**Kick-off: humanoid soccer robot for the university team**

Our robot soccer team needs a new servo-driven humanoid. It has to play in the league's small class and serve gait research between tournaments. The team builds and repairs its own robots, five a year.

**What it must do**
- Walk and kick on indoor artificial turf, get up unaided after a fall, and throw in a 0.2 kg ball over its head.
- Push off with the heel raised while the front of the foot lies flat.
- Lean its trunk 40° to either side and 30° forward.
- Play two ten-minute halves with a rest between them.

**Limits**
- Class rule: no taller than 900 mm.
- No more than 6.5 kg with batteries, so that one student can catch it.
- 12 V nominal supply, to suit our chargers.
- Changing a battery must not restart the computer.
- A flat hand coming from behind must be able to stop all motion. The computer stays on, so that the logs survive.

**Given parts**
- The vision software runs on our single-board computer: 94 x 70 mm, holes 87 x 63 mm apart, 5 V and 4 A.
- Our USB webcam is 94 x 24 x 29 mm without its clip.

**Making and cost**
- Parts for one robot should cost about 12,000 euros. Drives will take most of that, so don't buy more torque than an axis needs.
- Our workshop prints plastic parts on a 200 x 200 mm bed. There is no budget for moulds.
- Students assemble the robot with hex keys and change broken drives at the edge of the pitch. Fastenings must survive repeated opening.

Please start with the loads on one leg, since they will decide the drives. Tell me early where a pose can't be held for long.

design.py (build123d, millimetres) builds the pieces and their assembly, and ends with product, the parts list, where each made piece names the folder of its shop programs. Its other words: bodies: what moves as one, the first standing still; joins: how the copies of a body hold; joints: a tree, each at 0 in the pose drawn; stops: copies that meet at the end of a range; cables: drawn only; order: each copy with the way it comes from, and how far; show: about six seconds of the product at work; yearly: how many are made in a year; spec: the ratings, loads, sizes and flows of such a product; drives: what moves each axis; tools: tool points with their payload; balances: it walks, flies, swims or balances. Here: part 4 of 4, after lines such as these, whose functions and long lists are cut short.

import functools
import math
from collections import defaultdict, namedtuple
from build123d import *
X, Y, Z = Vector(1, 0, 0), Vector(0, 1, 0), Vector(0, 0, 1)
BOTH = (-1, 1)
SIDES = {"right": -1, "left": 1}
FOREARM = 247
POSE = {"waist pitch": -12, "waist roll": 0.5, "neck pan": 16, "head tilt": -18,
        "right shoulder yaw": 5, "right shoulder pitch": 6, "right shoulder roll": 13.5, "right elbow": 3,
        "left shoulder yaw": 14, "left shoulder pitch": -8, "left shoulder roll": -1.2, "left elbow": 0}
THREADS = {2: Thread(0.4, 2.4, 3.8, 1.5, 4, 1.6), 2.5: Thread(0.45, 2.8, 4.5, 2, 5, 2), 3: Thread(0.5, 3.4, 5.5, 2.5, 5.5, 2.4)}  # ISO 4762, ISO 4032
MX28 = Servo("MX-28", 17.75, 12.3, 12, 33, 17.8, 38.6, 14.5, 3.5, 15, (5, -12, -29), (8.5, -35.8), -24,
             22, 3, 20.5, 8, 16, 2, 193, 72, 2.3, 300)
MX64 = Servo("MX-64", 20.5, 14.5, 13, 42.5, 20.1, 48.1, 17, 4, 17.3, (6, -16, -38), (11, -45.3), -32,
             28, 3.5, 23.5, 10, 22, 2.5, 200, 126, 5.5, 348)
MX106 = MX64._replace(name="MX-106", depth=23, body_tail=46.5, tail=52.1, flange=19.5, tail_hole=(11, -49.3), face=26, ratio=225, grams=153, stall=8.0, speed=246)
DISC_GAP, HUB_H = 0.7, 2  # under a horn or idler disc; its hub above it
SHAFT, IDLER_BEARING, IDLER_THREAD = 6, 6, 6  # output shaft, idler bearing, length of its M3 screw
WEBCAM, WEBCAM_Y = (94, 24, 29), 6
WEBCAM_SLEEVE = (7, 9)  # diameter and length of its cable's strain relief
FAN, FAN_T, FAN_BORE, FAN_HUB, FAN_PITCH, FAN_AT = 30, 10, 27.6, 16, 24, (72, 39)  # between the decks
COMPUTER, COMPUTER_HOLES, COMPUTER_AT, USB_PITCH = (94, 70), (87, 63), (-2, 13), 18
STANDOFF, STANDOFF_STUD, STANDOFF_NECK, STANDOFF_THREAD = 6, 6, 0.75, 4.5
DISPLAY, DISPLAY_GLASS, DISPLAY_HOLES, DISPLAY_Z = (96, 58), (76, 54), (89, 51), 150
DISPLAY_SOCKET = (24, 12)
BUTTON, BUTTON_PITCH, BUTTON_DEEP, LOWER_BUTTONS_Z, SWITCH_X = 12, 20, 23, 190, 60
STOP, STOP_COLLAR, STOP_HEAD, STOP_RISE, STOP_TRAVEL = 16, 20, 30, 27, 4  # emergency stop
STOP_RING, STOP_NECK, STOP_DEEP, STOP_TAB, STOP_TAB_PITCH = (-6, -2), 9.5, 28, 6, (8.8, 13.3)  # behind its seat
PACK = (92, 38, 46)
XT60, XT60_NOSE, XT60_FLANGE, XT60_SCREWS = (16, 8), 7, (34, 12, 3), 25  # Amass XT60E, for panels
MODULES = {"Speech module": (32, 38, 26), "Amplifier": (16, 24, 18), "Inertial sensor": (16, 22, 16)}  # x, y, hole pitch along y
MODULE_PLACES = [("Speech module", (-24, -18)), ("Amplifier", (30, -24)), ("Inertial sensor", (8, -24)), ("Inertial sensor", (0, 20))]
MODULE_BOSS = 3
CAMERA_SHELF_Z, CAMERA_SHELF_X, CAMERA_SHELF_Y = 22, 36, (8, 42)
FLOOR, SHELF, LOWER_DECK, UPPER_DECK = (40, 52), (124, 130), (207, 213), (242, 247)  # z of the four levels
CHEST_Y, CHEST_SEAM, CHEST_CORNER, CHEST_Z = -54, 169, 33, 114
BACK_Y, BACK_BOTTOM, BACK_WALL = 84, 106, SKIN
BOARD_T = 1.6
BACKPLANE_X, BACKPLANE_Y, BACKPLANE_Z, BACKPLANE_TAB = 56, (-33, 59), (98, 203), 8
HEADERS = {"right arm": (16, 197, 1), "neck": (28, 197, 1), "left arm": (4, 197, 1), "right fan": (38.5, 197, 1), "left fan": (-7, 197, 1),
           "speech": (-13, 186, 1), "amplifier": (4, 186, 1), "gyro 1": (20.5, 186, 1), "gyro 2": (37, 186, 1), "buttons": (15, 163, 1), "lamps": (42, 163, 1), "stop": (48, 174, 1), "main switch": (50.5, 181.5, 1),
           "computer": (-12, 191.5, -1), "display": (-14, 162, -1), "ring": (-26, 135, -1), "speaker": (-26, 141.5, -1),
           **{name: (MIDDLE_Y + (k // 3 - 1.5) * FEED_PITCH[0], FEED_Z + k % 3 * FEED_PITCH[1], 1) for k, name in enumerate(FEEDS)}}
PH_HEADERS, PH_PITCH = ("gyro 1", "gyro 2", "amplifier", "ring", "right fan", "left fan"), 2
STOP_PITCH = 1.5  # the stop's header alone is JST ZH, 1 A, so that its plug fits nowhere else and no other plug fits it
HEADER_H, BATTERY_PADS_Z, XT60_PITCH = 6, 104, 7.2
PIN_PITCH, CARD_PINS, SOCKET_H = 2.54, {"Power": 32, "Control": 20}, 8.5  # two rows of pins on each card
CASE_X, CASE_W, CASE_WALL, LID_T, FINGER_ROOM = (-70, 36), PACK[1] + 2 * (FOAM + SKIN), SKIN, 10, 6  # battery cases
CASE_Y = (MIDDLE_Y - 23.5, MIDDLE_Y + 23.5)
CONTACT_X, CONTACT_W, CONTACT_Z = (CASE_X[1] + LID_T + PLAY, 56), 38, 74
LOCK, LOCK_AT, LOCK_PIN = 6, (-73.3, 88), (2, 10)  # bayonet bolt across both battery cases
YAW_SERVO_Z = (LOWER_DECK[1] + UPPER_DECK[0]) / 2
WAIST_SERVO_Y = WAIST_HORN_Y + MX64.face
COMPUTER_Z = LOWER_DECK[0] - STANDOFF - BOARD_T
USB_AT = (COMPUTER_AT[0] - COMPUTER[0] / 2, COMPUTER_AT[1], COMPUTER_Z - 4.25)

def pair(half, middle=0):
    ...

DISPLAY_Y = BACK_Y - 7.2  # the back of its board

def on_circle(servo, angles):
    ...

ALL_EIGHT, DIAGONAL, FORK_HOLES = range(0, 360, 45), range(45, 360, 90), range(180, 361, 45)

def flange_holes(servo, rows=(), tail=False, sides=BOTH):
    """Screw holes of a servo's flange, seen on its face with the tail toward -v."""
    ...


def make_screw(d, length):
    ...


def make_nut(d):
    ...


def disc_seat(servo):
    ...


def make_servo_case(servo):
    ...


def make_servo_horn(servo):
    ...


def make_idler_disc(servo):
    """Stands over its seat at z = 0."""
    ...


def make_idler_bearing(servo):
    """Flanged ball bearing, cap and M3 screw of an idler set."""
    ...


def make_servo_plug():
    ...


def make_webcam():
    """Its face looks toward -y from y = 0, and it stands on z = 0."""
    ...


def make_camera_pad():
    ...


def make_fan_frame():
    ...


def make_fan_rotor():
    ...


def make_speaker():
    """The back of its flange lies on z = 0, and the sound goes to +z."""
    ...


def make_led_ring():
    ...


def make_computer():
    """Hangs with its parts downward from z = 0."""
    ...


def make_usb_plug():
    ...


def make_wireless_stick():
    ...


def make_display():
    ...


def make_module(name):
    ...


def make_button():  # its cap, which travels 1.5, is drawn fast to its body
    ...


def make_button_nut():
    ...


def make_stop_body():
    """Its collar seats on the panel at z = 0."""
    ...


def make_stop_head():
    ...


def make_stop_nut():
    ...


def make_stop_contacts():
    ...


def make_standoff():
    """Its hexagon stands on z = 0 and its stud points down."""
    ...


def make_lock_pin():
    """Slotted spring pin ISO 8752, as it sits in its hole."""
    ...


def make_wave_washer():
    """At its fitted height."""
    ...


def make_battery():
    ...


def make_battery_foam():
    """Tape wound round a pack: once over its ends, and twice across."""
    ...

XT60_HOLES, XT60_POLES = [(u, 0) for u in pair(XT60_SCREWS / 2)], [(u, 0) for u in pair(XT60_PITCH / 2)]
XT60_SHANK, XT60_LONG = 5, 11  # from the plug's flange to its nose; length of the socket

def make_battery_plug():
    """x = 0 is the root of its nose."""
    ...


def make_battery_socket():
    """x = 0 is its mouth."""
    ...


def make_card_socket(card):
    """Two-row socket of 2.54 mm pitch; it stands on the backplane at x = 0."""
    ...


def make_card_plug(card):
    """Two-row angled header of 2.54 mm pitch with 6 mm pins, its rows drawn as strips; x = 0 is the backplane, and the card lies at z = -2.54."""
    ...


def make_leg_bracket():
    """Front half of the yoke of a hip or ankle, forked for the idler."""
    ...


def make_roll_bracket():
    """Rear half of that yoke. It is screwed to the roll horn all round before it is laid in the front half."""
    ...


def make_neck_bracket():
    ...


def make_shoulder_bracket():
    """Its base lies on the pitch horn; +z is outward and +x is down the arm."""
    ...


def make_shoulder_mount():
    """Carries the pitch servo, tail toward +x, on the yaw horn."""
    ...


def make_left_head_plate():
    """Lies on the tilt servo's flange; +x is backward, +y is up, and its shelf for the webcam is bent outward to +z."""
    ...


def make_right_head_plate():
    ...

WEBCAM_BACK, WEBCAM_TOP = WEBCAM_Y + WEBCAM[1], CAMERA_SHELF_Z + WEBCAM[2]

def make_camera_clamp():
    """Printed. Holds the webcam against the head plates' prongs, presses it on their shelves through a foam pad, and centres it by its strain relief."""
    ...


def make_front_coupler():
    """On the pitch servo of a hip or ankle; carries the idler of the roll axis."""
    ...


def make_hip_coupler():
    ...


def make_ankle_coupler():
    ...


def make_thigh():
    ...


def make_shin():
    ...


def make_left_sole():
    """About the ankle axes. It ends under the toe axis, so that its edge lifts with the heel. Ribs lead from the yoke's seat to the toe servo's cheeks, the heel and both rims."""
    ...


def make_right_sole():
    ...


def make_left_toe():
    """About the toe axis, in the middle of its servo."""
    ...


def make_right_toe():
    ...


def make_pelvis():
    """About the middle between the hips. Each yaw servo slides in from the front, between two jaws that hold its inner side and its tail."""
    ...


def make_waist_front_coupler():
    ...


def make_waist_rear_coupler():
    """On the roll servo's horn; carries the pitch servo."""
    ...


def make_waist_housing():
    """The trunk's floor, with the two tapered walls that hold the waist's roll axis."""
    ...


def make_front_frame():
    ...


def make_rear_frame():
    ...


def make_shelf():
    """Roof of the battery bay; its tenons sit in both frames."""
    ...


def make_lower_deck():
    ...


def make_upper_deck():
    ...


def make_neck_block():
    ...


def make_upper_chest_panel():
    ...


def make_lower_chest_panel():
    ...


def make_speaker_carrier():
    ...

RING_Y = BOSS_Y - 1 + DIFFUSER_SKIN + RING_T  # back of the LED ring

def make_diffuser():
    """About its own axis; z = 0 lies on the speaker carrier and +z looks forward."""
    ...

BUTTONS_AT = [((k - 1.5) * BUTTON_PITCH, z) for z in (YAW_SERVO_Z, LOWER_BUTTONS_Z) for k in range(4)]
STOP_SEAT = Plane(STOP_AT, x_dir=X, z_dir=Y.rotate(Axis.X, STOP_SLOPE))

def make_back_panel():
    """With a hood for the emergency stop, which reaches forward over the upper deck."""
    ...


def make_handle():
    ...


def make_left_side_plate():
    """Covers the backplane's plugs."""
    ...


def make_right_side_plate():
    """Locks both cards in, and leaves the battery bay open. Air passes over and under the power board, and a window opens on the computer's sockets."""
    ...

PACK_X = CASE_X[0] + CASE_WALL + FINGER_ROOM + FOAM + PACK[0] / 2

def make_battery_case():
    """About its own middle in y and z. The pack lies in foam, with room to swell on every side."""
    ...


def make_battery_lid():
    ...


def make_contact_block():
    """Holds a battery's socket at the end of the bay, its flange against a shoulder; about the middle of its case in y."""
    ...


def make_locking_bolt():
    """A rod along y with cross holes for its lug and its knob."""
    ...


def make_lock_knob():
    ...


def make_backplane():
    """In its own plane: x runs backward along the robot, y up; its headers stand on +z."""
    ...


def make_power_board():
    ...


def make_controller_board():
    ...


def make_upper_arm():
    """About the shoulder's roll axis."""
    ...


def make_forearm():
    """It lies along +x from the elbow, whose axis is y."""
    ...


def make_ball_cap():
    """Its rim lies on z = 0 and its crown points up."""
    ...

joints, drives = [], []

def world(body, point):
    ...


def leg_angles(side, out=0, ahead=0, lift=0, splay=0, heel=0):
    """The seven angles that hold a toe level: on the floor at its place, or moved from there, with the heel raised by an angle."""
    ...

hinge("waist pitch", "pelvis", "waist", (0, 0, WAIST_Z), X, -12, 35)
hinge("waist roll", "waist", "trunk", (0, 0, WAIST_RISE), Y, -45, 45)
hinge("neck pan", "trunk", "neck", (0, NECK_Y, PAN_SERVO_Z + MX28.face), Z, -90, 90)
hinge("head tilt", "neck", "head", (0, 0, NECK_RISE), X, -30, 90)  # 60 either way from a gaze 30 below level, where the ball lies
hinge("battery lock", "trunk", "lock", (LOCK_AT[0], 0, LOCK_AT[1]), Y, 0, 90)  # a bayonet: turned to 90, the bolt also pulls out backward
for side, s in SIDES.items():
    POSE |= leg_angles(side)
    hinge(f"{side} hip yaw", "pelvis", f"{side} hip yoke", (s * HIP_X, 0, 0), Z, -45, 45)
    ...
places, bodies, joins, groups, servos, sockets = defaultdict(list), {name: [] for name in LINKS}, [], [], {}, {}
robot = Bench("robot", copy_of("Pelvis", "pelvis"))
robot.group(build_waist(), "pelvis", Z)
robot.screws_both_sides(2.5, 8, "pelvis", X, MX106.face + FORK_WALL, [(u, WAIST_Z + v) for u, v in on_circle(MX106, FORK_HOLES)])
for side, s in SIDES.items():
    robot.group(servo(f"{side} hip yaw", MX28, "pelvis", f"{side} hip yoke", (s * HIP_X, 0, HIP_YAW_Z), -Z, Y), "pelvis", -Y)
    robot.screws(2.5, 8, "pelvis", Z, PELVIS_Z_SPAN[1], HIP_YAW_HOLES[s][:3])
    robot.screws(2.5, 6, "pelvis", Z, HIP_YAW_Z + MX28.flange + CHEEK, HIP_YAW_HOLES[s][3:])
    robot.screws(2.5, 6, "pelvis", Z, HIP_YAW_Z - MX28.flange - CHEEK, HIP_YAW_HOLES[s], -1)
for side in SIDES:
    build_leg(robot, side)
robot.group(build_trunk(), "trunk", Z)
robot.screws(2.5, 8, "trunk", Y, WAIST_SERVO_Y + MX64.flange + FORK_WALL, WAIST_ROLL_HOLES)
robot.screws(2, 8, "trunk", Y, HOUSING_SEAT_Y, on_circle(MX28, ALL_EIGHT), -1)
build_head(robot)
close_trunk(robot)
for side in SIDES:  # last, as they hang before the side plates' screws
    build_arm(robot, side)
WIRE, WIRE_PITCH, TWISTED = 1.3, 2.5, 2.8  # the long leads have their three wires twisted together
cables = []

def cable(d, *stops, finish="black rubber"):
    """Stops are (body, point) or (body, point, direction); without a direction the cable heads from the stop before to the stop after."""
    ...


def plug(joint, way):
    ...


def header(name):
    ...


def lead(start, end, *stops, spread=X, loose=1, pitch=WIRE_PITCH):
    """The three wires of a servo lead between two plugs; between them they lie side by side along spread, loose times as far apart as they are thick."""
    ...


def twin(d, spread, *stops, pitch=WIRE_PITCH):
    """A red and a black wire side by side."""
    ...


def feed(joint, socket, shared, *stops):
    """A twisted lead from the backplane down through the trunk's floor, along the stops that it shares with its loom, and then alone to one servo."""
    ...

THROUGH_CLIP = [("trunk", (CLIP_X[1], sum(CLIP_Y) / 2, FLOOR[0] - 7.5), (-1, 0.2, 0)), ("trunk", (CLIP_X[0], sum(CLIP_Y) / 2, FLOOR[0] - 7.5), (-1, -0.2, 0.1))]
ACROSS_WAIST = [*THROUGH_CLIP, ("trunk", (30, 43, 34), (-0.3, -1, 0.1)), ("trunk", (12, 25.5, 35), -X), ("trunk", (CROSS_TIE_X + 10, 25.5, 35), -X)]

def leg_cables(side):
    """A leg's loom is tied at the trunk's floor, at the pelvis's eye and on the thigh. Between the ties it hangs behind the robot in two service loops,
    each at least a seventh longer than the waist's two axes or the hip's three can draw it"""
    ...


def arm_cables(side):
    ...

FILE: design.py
def trunk_cables():
    trunk = lambda x, y, z, *way: ("trunk", (x, y, z), *way)
    start = lambda name: header(name)[:3]
    for y in CASE_Y:
        for pole, finish in zip(pair(XT60_PITCH / 2, y), ("red rubber", "black rubber")):
            cable(3.4, trunk(PACK_X + PACK[0] / 2, pole, CONTACT_Z, X), trunk(CASE_X[1] + LID_T - XT60_SHANK - XT60_FLANGE[2], pole, CONTACT_Z, X), finish=finish)
            cable(3.4, trunk(CONTACT_X[0] + XT60_LONG, pole, CONTACT_Z, X), trunk(68, pole, 89, Z), trunk(BACKPLANE_X + BOARD_T, pole, BATTERY_PADS_Z, -X), finish=finish)
    feed("waist roll", X, [], *[(body, Vector(point) + 5.4 * Z, way) for body, point, way in THROUGH_CLIP], trunk(32, WAIST_SERVO_Y + 5, 36))
    feed("waist pitch", -Y, ACROSS_WAIST, ("waist", (-44, 22, 44)), ("waist", (-50, 0, 38)), ("waist", (-32, -19, 35)), ("waist", (-9, -24.5, 32.5), X))
    lead(header("left arm"), plug("left shoulder yaw", -X), trunk(72, 14, 200), trunk(62, 26, 210, Z), trunk(50, 22, 226), trunk(43, 10, 227.5, -Y), spread=X)
    lead(header("right arm"), plug("right shoulder yaw", X), trunk(72, 23, 201), trunk(62, 31, 211, Z), trunk(48, 28, 222), trunk(-24, 8, 227.5), spread=Y)
    lead(header("neck"), plug("neck pan", -X), trunk(71, 32, 202), trunk(62, 37, 212, Z), trunk(46, 38, 226), trunk(2, 38, 232), trunk(-8, 38, 246, Z), trunk(-24, 30, 262), trunk(-25, 18, 266.5), spread=Y)
    lead(plug("neck pan", X), plug("head tilt", -Z), trunk(36, 18, 266), trunk(45, 32, 277), ("neck", (16, 46, -1)), ("neck", (1, 32, -0.5), -Y), spread=X, loose=1.6)
    cable(3, ("head", (0, WEBCAM_BACK + WEBCAM_SLEEVE[1], CAMERA_SHELF_Z + WEBCAM[2] / 2), Y), ("head", (10, 78, 28)), ("neck", (52, 82, 16)), trunk(36, 74, 276), trunk(8, 38, 246, -Z), trunk(-8, 30, 230), trunk(-46, 36, 226),
          trunk(-60, 37, 210, -Z), trunk(USB_AT[0] - 11, USB_AT[1] + 7.5, USB_AT[2], -Y))
    for name, (module, (x, y)), way_y, high in zip(("speech", "amplifier", "gyro 1", "gyro 2"), MODULE_PLACES, (25, 29, 33, 42), (235, 233, 231, 233)):
        top = trunk(x + MODULES[module][0] / 2 - 2.5, y, LOWER_DECK[1] + MODULE_BOSS + BOARD_T + 6, -Z)
        cable(2, start(name), trunk(75, (HEADERS[name][0] + way_y) / 2, 192), trunk(66, way_y, 205), trunk(54, way_y, 218), trunk(42, way_y - 3, high), trunk(top[1][0] + 6, y + (8 if y < 0 else -5), high), top, finish="blue rubber")
    for side, s in SIDES.items():
        across = [trunk(56, 46, 224), trunk(20, 42, 219), trunk(-52, 32, 220)] if s < 0 else []
        twin(1, Y, start(f"{side} fan"), *([trunk(68, 43, 201), trunk(62, 47, 211, Z)] if s < 0 else [trunk(75, 8, 201), trunk(66, 23.5, 205), trunk(64, 24, 213, Z)]), *across, trunk(s * FAN_AT[0], FAN_AT[1] - 13, YAW_SERVO_Z - 8, s * X), pitch=PH_PITCH)
    for name, finish, behind, high in (("buttons", "white rubber", 0, 2), ("lamps", "yellow rubber", 5, -2)):  # two cores to each contact, and two to each lamp
        _, (out, y, z), *_ = header(name)
        for k, (x, level) in enumerate(BUTTONS_AT):
            run = [trunk(54, 43 + behind / 2, 237 - 1.5 * k), trunk(x + 8, 43 + behind / 2, 237 - 1.5 * k, -X) if x < 30 else trunk(36, 43 + behind / 2, 237 - 1.5 * k, -X)]
            down = [trunk(x + high, 54, 216, -Z), trunk(x + high, 54, level + 8, -Z)] if level < LOWER_DECK[0] else []
            cable(1.4, trunk(out, y - 7.5 + WIRE_PITCH * k, z, X), trunk(74 + behind / 2, 30 + behind + 2 * k, 178), trunk(67 - 1.5 * (k % 4), 45 + behind + 2 * (k // 4), 208, Z), *run, *down,
                  trunk(x, BACK_Y - BUTTON_DEEP, level + high, Y), finish=finish)
    _, (out, y, z), *_ = header("main switch")  # it has a plug of its own, so that no ring of wires closes round the decks' posts
    for k, finish in zip(BOTH, ("red rubber", "black rubber")):
        cable(1.2, trunk(out, y + k * WIRE_PITCH / 2, z, X), trunk(69, 53 + k, 190, Z), trunk(59 + k, 55, 208, Z), trunk(SWITCH_X + 2.5 * k, 54, YAW_SERVO_Z - 7, Z),
              trunk(SWITCH_X + 2.5 * k, BACK_Y - BUTTON_DEEP, YAW_SERVO_Z + 2, Y), finish=finish)
    _, (out, y, z), *_ = header("stop")
    for k, (u, v, finish) in enumerate(((-1, -1, "red rubber"), (1, -1, "black rubber"), (1, 1, "black rubber"), (-1, 1, "red rubber"))):  # its first contact is wired in red
        tab = STOP_SEAT.from_local_coords((u * STOP_TAB_PITCH[0] / 2, v * STOP_TAB_PITCH[1] / 2, -STOP_DEEP - STOP_TAB))
        lane = (38.5 + 1.4 * k, 216.5)
        cable(1.1, trunk(out, y + (k - 1.5) * STOP_PITCH, z, X), trunk(72, 44 + 1.4 * k, 186, Z), trunk(57, lane[0] + 4, 207, Z), trunk(44, *lane, -X), trunk(-44, *lane, -X), trunk(*tab, STOP_SEAT.z_dir), finish=finish)
    twin(1.8, Z, start("computer"), trunk(34, -28, 194), trunk(-12, -38, 194), trunk(COMPUTER_AT[0] - 22, COMPUTER_AT[1] - COMPUTER[1] / 2, 194.5, Y))
    cable(2, trunk(header("computer")[1].X, HEADERS["computer"][0] + 5, HEADERS["computer"][1], -X), trunk(40, 8, 184), trunk(24, 38, 183), trunk(COMPUTER_AT[0] + 14, COMPUTER_AT[1] + COMPUTER[1] / 2 - 4, COMPUTER_Z - 6, Z),
          finish="blue rubber")  # the serial link
    cable(2, start("display"), trunk(34, 6, 162), trunk(DISPLAY_SOCKET[0], 56, 162, Y), trunk(DISPLAY_SOCKET[0], DISPLAY_Y - 5, DISPLAY_Z + DISPLAY_SOCKET[1], Y), finish="blue rubber")
    lead(header("ring"), ("trunk", (28.8, RING_Y, CHEST_Z + 7), Y, Z), trunk(38, -29, 137), trunk(29, -40, 137), trunk(28, -52, 128), spread=Z, pitch=PH_PITCH)
    twin(1.2, Y, start("speaker"), trunk(34, -28, 143), trunk(27, -39, 143), trunk(19, -49, 137), trunk(11.5, -48, CHEST_Z + 14, (-0.6, 0, -0.8)))


for side in SIDES:
    leg_cables(side)
    arm_cables(side)
trunk_cables()

def arm_angles(side, inward, pitch, out, elbow):
    s = SIDES[side]
    return {f"{side} shoulder yaw": -s * inward, f"{side} shoulder pitch": pitch, f"{side} shoulder roll": -s * out, f"{side} elbow": elbow}


def both_arms(*angles):
    return arm_angles("right", *angles) | arm_angles("left", *angles)


def move(seconds, *angles):
    """Angles count from the upright pose."""
    return {"move": {name: round(angle - POSE.get(name, 0), 1) for some in angles for name, angle in some.items()}, "seconds": seconds}


show = [
    move(0.4, leg_angles("left", heel=20), {"neck pan": 35, "waist roll": -7}),
    move(0.5, leg_angles("left", 25, 30, 45, 12), {"left toe": -45, "neck pan": 55, "head tilt": 20}, arm_angles("right", 0, -20, 20, -30), arm_angles("left", -10, 15, 25, -20)),
    move(0.6, leg_angles("left"), {"neck pan": -45, "head tilt": 30, "waist roll": 0}),
    move(0.7, leg_angles("right", 25, -50, 80, 10), {"right toe": -25, "neck pan": -12, "head tilt": 65, "waist roll": 10, "waist pitch": 2}, arm_angles("right", 0, -35, 30, -40), arm_angles("left", -10, 25, 35, -20)),
    move(0.5, leg_angles("right", 10, 165, 50, 6), {"head tilt": 40, "waist pitch": -12}, arm_angles("right", 0, 30, 30, -15), arm_angles("left", 5, -45, 30, -45)),
    move(0.4, leg_angles("right", 5, 50, 35), {"neck pan": 0, "head tilt": 5, "waist roll": 0}),
    move(0.4, leg_angles("right"), both_arms(0, -35, 15, -50)),
    move(1.1, both_arms(12, -150, 3, -65), {"head tilt": -15}),
    move(0.6, both_arms(12, -95, 3, 0), {"waist pitch": 3, "head tilt": -5}),
    move(1, POSE),
]

# ================================================================ pieces
BLACK, WHITE, BARE = "#1c1d1c plastic", "#ecebe2 plastic", "aluminium"
PRINTED = ["Left sole", "Right sole", "Left toe", "Right toe", "Front coupler", "Hip coupler", "Ankle coupler", "Shin", "Thigh", "Pelvis", "Waist front coupler", "Waist rear coupler", "Waist housing",
           "Front frame", "Rear frame", "Shelf", "Lower deck", "Upper deck", "Neck block", "Upper chest panel", "Lower chest panel", "Speaker carrier", "Diffuser", "Back panel", "Handle",
           "Left side plate", "Right side plate", "Battery case", "Battery lid", "Contact block", "Lock knob", "Forearm", "Ball cap", "Camera clamp"]
COLOURS = {"Diffuser": "#e6dfc0 plastic", "Battery case": WHITE, "Battery lid": WHITE, "Contact block": "light grey plastic", "Lock knob": "#8a3320 plastic"}
BENT = ["Leg bracket", "Roll bracket", "Neck bracket", "Shoulder bracket", "Shoulder mount", "Left head plate", "Right head plate"]
BOARDS = ["Backplane", "Power board", "Controller board"]


def made(name, material, finish):
    return {"folder": name.lower().replace(" ", "_"), "material": material, "finish": finish}


def tapped(d, points, start, end, male=False, pitch=None):
    return [{"male": male, "d": d, "pitch": pitch or THREADS[d].pitch, "from": [u, v, start], "to": [u, v, end]} for u, v in points]


def bought(name, material, finish, grams, threads=None):
    return {"bought": name, "material": material, "finish": finish, "grams": grams} | ({"threads": threads} if threads else {})


def servo_pieces(model):
    unit = f"bus servo Dynamixel {model.name}T, 12 V, coreless motor, {model.ratio}:1 spur gearbox, 12-bit encoder, {model.stall} N m at 11.1 V"
    idler, horn_grams = f"idler set for Dynamixel {model.name}: disc, flanged ball bearing, cap and screw", model.disc // 4
    flanges = [t for s in BOTH for t in tapped(2.5, flange_holes(model, (0, 1, 2), True), s * model.flange, s * (model.flange - model.flange_t))]  # the nuts in the case
    return {f"{model.name} case": bought(unit, "PA6-GF30, steel gears and nuts", "#161716 plastic", model.grams - horn_grams, flanges + tapped(3, [(0, 0)], -disc_seat(model), IDLER_THREAD + 1.5 - disc_seat(model))),
            f"{model.name} horn": bought(unit, "aluminium 6061-T6", BARE, horn_grams, tapped(model.screw, on_circle(model, ALL_EIGHT), model.face, model.face - model.disc_t)),
            f"{model.name} idler disc": bought(idler, "aluminium 6061-T6", BARE, horn_grams - 2, tapped(model.screw, on_circle(model, ALL_EIGHT), DISC_GAP + model.disc_t, DISC_GAP)),
            f"{model.name} idler bearing": bought(idler, "bearing steel 100Cr6", "steel", 1.6, tapped(3, [(0, 0)], 0, -IDLER_THREAD, male=True))}


FAN_UNIT, BUTTON_UNIT = "axial fan 30 x 30 x 10 with brushless motor, 12 V 0.8 W, 7 m3/h", "panel push button 12 mm, momentary, lit 3.3 V, 2 A"
STOP_UNIT, TAPE = "emergency stop button 16 mm, 30 mm head, twist release, 2 NC", "self-adhesive foam tape 3 x 12"
BUTTON_THREAD = tapped(BUTTON, [(0, 0)], 0, -12, male=True, pitch=0.75)


def xt60_nuts(start):
    return [{"male": False, "d": 2.5, "pitch": THREADS[2.5].pitch, "from": [start + XT60_FLANGE[2], y, z], "to": [start, y, z]} for y, z in XT60_HOLES]


pieces = {
    **{name: made(name, "ABS", COLOURS.get(name, BLACK)) for name in PRINTED},
    "Right upper arm": made("Upper arm", "ABS", BLACK), "Left upper arm": made("Upper arm", "ABS", WHITE),
    **{name: made(name, "aluminium 5052-H32", BARE) for name in BENT},
    "Locking bolt": made("Locking bolt", "aluminium 6061-T6", BARE),
    "Lock pin": bought(f"slotted spring pin ISO 8752 {LOCK_PIN[0]} x {LOCK_PIN[1]}, heavy duty, 2.82 kN", "spring steel", "oiled spring steel", 0.146) | {"flexible": True},
    "Wave washer": bought("light wave spring 12 x 6.4, strip 0.15, free height 1.3, 10 N/mm", "stainless spring steel 301", "stainless steel", 0.1) | {"flexible": True},
    **{name: made(name, "FR4", "green plastic") for name in BOARDS},
    **servo_pieces(MX28), **servo_pieces(MX64), **servo_pieces(MX106),
    "Servo plug": bought("keyed plug Molex SPOX 50-37-5033, 3 poles, 2.5 mm", "PA6", "#e9e2cc plastic", 0.3),
    "Webcam": bought("USB webcam Logitech C920 without its clip, 5 V 1.5 W", "ABS", "#141414 plastic", 70),
    "Camera pad": bought(TAPE, "foam", "black rubber", 0.2),
    "USB plug": bought("angled USB type A plug of the webcam's cable", "PVC, steel", "black plastic", 4),
    "Computer": bought("single-board computer Odroid XU3 Lite with heat sink and fan, 5 V 4 A", "FR4", "dark blue plastic", 78),
    "Wireless stick": bought("USB wireless network adapter, nano, 5 V 0.5 W", "ABS, steel", "black plastic", 2),
    "Standoff": bought("male-female hexagon standoff M3 x 6 + 6, 5.5 across flats, brass", "brass", "brass", 1.41,
                       tapped(3, [(0, 0)], -STANDOFF_NECK, -STANDOFF_STUD, male=True) + tapped(3, [(0, 0)], STANDOFF, STANDOFF - STANDOFF_THREAD)),
    "Fan frame": bought(FAN_UNIT, "PBT-GF30", "black plastic", 5.2), "Fan rotor": bought(FAN_UNIT, "PBT-GF30", "dark grey plastic", 3.6),
    "Speaker": bought("full-range loudspeaker 52 x 52 x 27, 8 ohm, 4 W", "steel, ferrite, paper", "#151515 plastic", 85),
    "LED ring": bought("ring of 24 addressable colour LEDs WS2812B, 5 V 1.4 A", "FR4", "white plastic", 6.5),
    "Display": bought("touch display module 3.2 inch, serial, 5 V 1 W", "FR4, glass", "#20262c plastic", 45),
    "Button": bought(BUTTON_UNIT, "stainless steel 304", "stainless steel", 5.8, BUTTON_THREAD),
    "Main switch": bought("panel push button 12 mm, latching on-off, 2 A", "stainless steel 304", "blackened steel", 5.8, BUTTON_THREAD),
    "Stop body": bought(STOP_UNIT, "PA6", "black plastic", 5, tapped(STOP, [(0, 0)], -0.5, -STOP_NECK, male=True, pitch=1)), "Stop head": bought(STOP_UNIT, "PA6", "red plastic", 6),
    "Stop nut": bought(STOP_UNIT, "PA6", "grey plastic", 1.5, tapped(STOP, [(0, 0)], *STOP_RING, pitch=1)), "Stop contacts": bought(STOP_UNIT, "PA6", "grey plastic", 5),
    "Button nut": bought("panel nut M12 x 0.75, 14 across flats", "brass C360", "nickel", 1.1, tapped(BUTTON, [(0, 0)], 0, 3, pitch=0.75)),
    "Speech module": bought("text-to-speech module, serial, 5 V 0.2 A", "FR4", "dark blue plastic", 8),
    "Amplifier": bought("audio amplifier module PAM8302, 5 V 2.5 W", "FR4", "dark blue plastic", 2),
    "Inertial sensor": bought("six-axis inertial sensor module MPU-6050, 3.3 V", "FR4", "dark blue plastic", 2),
    "Battery": bought("lithium polymer battery pack 3S, 11.1 V, 4 Ah, 30 C, with protection board and thermistor", "lithium polymer", "dark grey plastic", 310),
    "Battery foam": bought(f"{TAPE}, wound round the pack", "foam", "black rubber", 2),
    "Battery plug": bought("panel connector Amass XT60E female, two M2.5 nuts in its flange, 60 A", "PA6, brass", "yellow plastic", 5.5, xt60_nuts(-XT60_SHANK - XT60_FLANGE[2])),
    "Battery socket": bought("panel connector Amass XT60E male, two M2.5 nuts in its flange, 60 A", "PA6, brass", "yellow plastic", 5, xt60_nuts(0)),
    **{f"{card} socket": bought(f"pin socket 2 x {pins}, 2.54 mm, 3 A a pin", "PBT-GF30, brass", "black plastic", pins / 6) for card, pins in CARD_PINS.items()},
    **{f"{card} plug": bought(f"angled pin header 2 x {pins}, 2.54 mm, 3 A a pin", "PBT-GF30, brass", "black plastic", pins / 6) for card, pins in CARD_PINS.items()},
    **{name: {"bought": "ISO4762 " + name.split()[1], "finish": "blackened steel"} for name in places if name.startswith("Screw")},
    **{name: {"bought": "ISO4032 " + name.split()[1]} for name in places if name.startswith("Nut")},
}


def every(name, shape):
    return [place * shape for place in places[name]]


if __name__ == "__main__":
    assembly = Compound(children=[
        *every("Pelvis", make_pelvis()),  # Pelvis
        *every("Leg bracket", make_leg_bracket()),  # Leg bracket
        *every("Roll bracket", make_roll_bracket()),  # Roll bracket
        *every("Front coupler", make_front_coupler()),  # Front coupler
        *every("Hip coupler", make_hip_coupler()),  # Hip coupler
        *every("Ankle coupler", make_ankle_coupler()),  # Ankle coupler
        *every("Thigh", make_thigh()),  # Thigh
        *every("Shin", make_shin()),  # Shin
        *every("Left sole", make_left_sole()),  # Left sole
        *every("Right sole", make_right_sole()),  # Right sole
        *every("Left toe", make_left_toe()),  # Left toe
        *every("Right toe", make_right_toe()),  # Right toe
        *every("Waist front coupler", make_waist_front_coupler()),  # Waist front coupler
        *every("Waist rear coupler", make_waist_rear_coupler()),  # Waist rear coupler
        *every("Waist housing", make_waist_housing()),  # Waist housing
        *every("Front frame", make_front_frame()),  # Front frame
        *every("Rear frame", make_rear_frame()),  # Rear frame
        *every("Shelf", make_shelf()),  # Shelf
        *every("Lower deck", make_lower_deck()),  # Lower deck
        *every("Upper deck", make_upper_deck()),  # Upper deck
        *every("Upper chest panel", make_upper_chest_panel()),  # Upper chest panel
        *every("Lower chest panel", make_lower_chest_panel()),  # Lower chest panel
        *every("Speaker carrier", make_speaker_carrier()),  # Speaker carrier
        *every("Diffuser", make_diffuser()),  # Diffuser
        *every("Back panel", make_back_panel()),  # Back panel
        *every("Handle", make_handle()),  # Handle
        *every("Left side plate", make_left_side_plate()),  # Left side plate
        *every("Right side plate", make_right_side_plate()),  # Right side plate
        *every("Battery case", make_battery_case()),  # Battery case
        *every("Battery lid", make_battery_lid()),  # Battery lid
        *every("Contact block", make_contact_block()),  # Contact block
        *every("Locking bolt", make_locking_bolt()),  # Locking bolt
        *every("Lock knob", make_lock_knob()),  # Lock knob
        *every("Lock pin", make_lock_pin()),  # Lock pin
        *every("Wave washer", make_wave_washer()),  # Wave washer
        *every("Backplane", make_backplane()),  # Backplane
        *every("Power board", make_power_board()),  # Power board
        *every("Controller board", make_controller_board()),  # Controller board
        *every("Shoulder mount", make_shoulder_mount()),  # Shoulder mount
        *every("Shoulder bracket", make_shoulder_bracket()),  # Shoulder bracket
        *every("Right upper arm", make_upper_arm()),  # Right upper arm
        *every("Left upper arm", make_upper_arm()),  # Left upper arm
        *every("Forearm", make_forearm()),  # Forearm
        *every("Ball cap", make_ball_cap()),  # Ball cap
        *every("Neck block", make_neck_block()),  # Neck block
        *every("Neck bracket", make_neck_bracket()),  # Neck bracket
        *every("Left head plate", make_left_head_plate()),  # Left head plate
        *every("Right head plate", make_right_head_plate()),  # Right head plate
        *every("Camera clamp", make_camera_clamp()),  # Camera clamp
        *every("Camera pad", make_camera_pad()),  # Camera pad
        *every("MX-28 case", make_servo_case(MX28)),  # MX-28 case
        *every("MX-28 horn", make_servo_horn(MX28)),  # MX-28 horn
        *every("MX-28 idler disc", make_idler_disc(MX28)),  # MX-28 idler disc
        *every("MX-28 idler bearing", make_idler_bearing(MX28)),  # MX-28 idler bearing
        *every("MX-64 case", make_servo_case(MX64)),  # MX-64 case
        *every("MX-64 horn", make_servo_horn(MX64)),  # MX-64 horn
        *every("MX-64 idler disc", make_idler_disc(MX64)),  # MX-64 idler disc
        *every("MX-64 idler bearing", make_idler_bearing(MX64)),  # MX-64 idler bearing
        *every("MX-106 case", make_servo_case(MX106)),  # MX-106 case
        *every("MX-106 horn", make_servo_horn(MX106)),  # MX-106 horn
        *every("MX-106 idler disc", make_idler_disc(MX106)),  # MX-106 idler disc

        *every("MX-106 idler bearing", make_idler_bearing(MX106)),  # MX-106 idler bearing
        *every("USB plug", make_usb_plug()),  # USB plug
        *every("Wireless stick", make_wireless_stick()),  # Wireless stick
        *every("Servo plug", make_servo_plug()),  # Servo plug
        *every("Webcam", make_webcam()),  # Webcam
        *every("Computer", make_computer()),  # Computer
        *every("Standoff", make_standoff()),  # Standoff
        *every("Fan frame", make_fan_frame()),  # Fan frame
        *every("Fan rotor", make_fan_rotor()),  # Fan rotor
        *every("Speaker", make_speaker()),  # Speaker
        *every("LED ring", make_led_ring()),  # LED ring
        *every("Display", make_display()),  # Display
        *every("Button", make_button()),  # Button
        *every("Main switch", make_button()),  # Main switch
        *every("Button nut", make_button_nut()),  # Button nut
        *every("Stop body", make_stop_body()),  # Stop body
        *every("Stop head", make_stop_head()),  # Stop head
        *every("Stop nut", make_stop_nut()),  # Stop nut
        *every("Stop contacts", make_stop_contacts()),  # Stop contacts
        *every("Speech module", make_module("Speech module")),  # Speech module
        *every("Amplifier", make_module("Amplifier")),  # Amplifier
        *every("Inertial sensor", make_module("Inertial sensor")),  # Inertial sensor
        *every("Battery", make_battery()),  # Battery
        *every("Battery foam", make_battery_foam()),  # Battery foam
        *every("Battery plug", make_battery_plug()),  # Battery plug
        *every("Battery socket", make_battery_socket()),  # Battery socket
        *every("Power plug", make_card_plug("Power")),  # Power plug
        *every("Power socket", make_card_socket("Power")),  # Power socket
        *every("Control plug", make_card_plug("Control")),  # Control plug
        *every("Control socket", make_card_socket("Control")),  # Control socket
        *every("Screw M2x4", make_screw(2, 4)),  # Screw M2x4
        *every("Screw M2x6", make_screw(2, 6)),  # Screw M2x6
        *every("Screw M2x8", make_screw(2, 8)),  # Screw M2x8
        *every("Screw M2.5x5", make_screw(2.5, 5)),  # Screw M2.5x5
        *every("Screw M2.5x6", make_screw(2.5, 6)),  # Screw M2.5x6
        *every("Screw M2.5x8", make_screw(2.5, 8)),  # Screw M2.5x8
        *every("Screw M2.5x10", make_screw(2.5, 10)),  # Screw M2.5x10
        *every("Screw M2.5x12", make_screw(2.5, 12)),  # Screw M2.5x12
        *every("Screw M2.5x16", make_screw(2.5, 16)),  # Screw M2.5x16
        *every("Screw M3x5", make_screw(3, 5)),  # Screw M3x5
        *every("Screw M3x10", make_screw(3, 10)),  # Screw M3x10
        *every("Screw M3x12", make_screw(3, 12)),  # Screw M3x12
        *every("Screw M3x16", make_screw(3, 16)),  # Screw M3x16
        *every("Screw M3x20", make_screw(3, 20)),  # Screw M3x20
        *every("Screw M3x25", make_screw(3, 25)),  # Screw M3x25
        *every("Nut M2.5", make_nut(2.5)),  # Nut M2.5
        *every("Nut M3", make_nut(3)),  # Nut M3
    ])

product = {
    "name": "Soccer humanoid",
    "yearly": 5,
    "pieces": pieces,
    "bodies": bodies,
    "joins": joins,
    "joints": joints,
    "stops": [{"joint": "battery lock", "at": angle, "between": ["Lock pin-2", "Rear frame-1"]} for angle in (0, 90)],
    "drives": drives,
    "cables": cables,
    "order": groups + robot.steps,
    "tools": [{"on": f"Ball cap-{k}", "at": world(f"{side} forearm", (0, 0, -FOREARM)), "payload_kg": 0.1} for k, side in enumerate(SIDES, 1)],  # a 0.2 kg ball between both hands
    "balances": True,  # it walks, and without power it collapses
    "show": show,
    "spec": {"grams": 5500, "volts": 12},
}
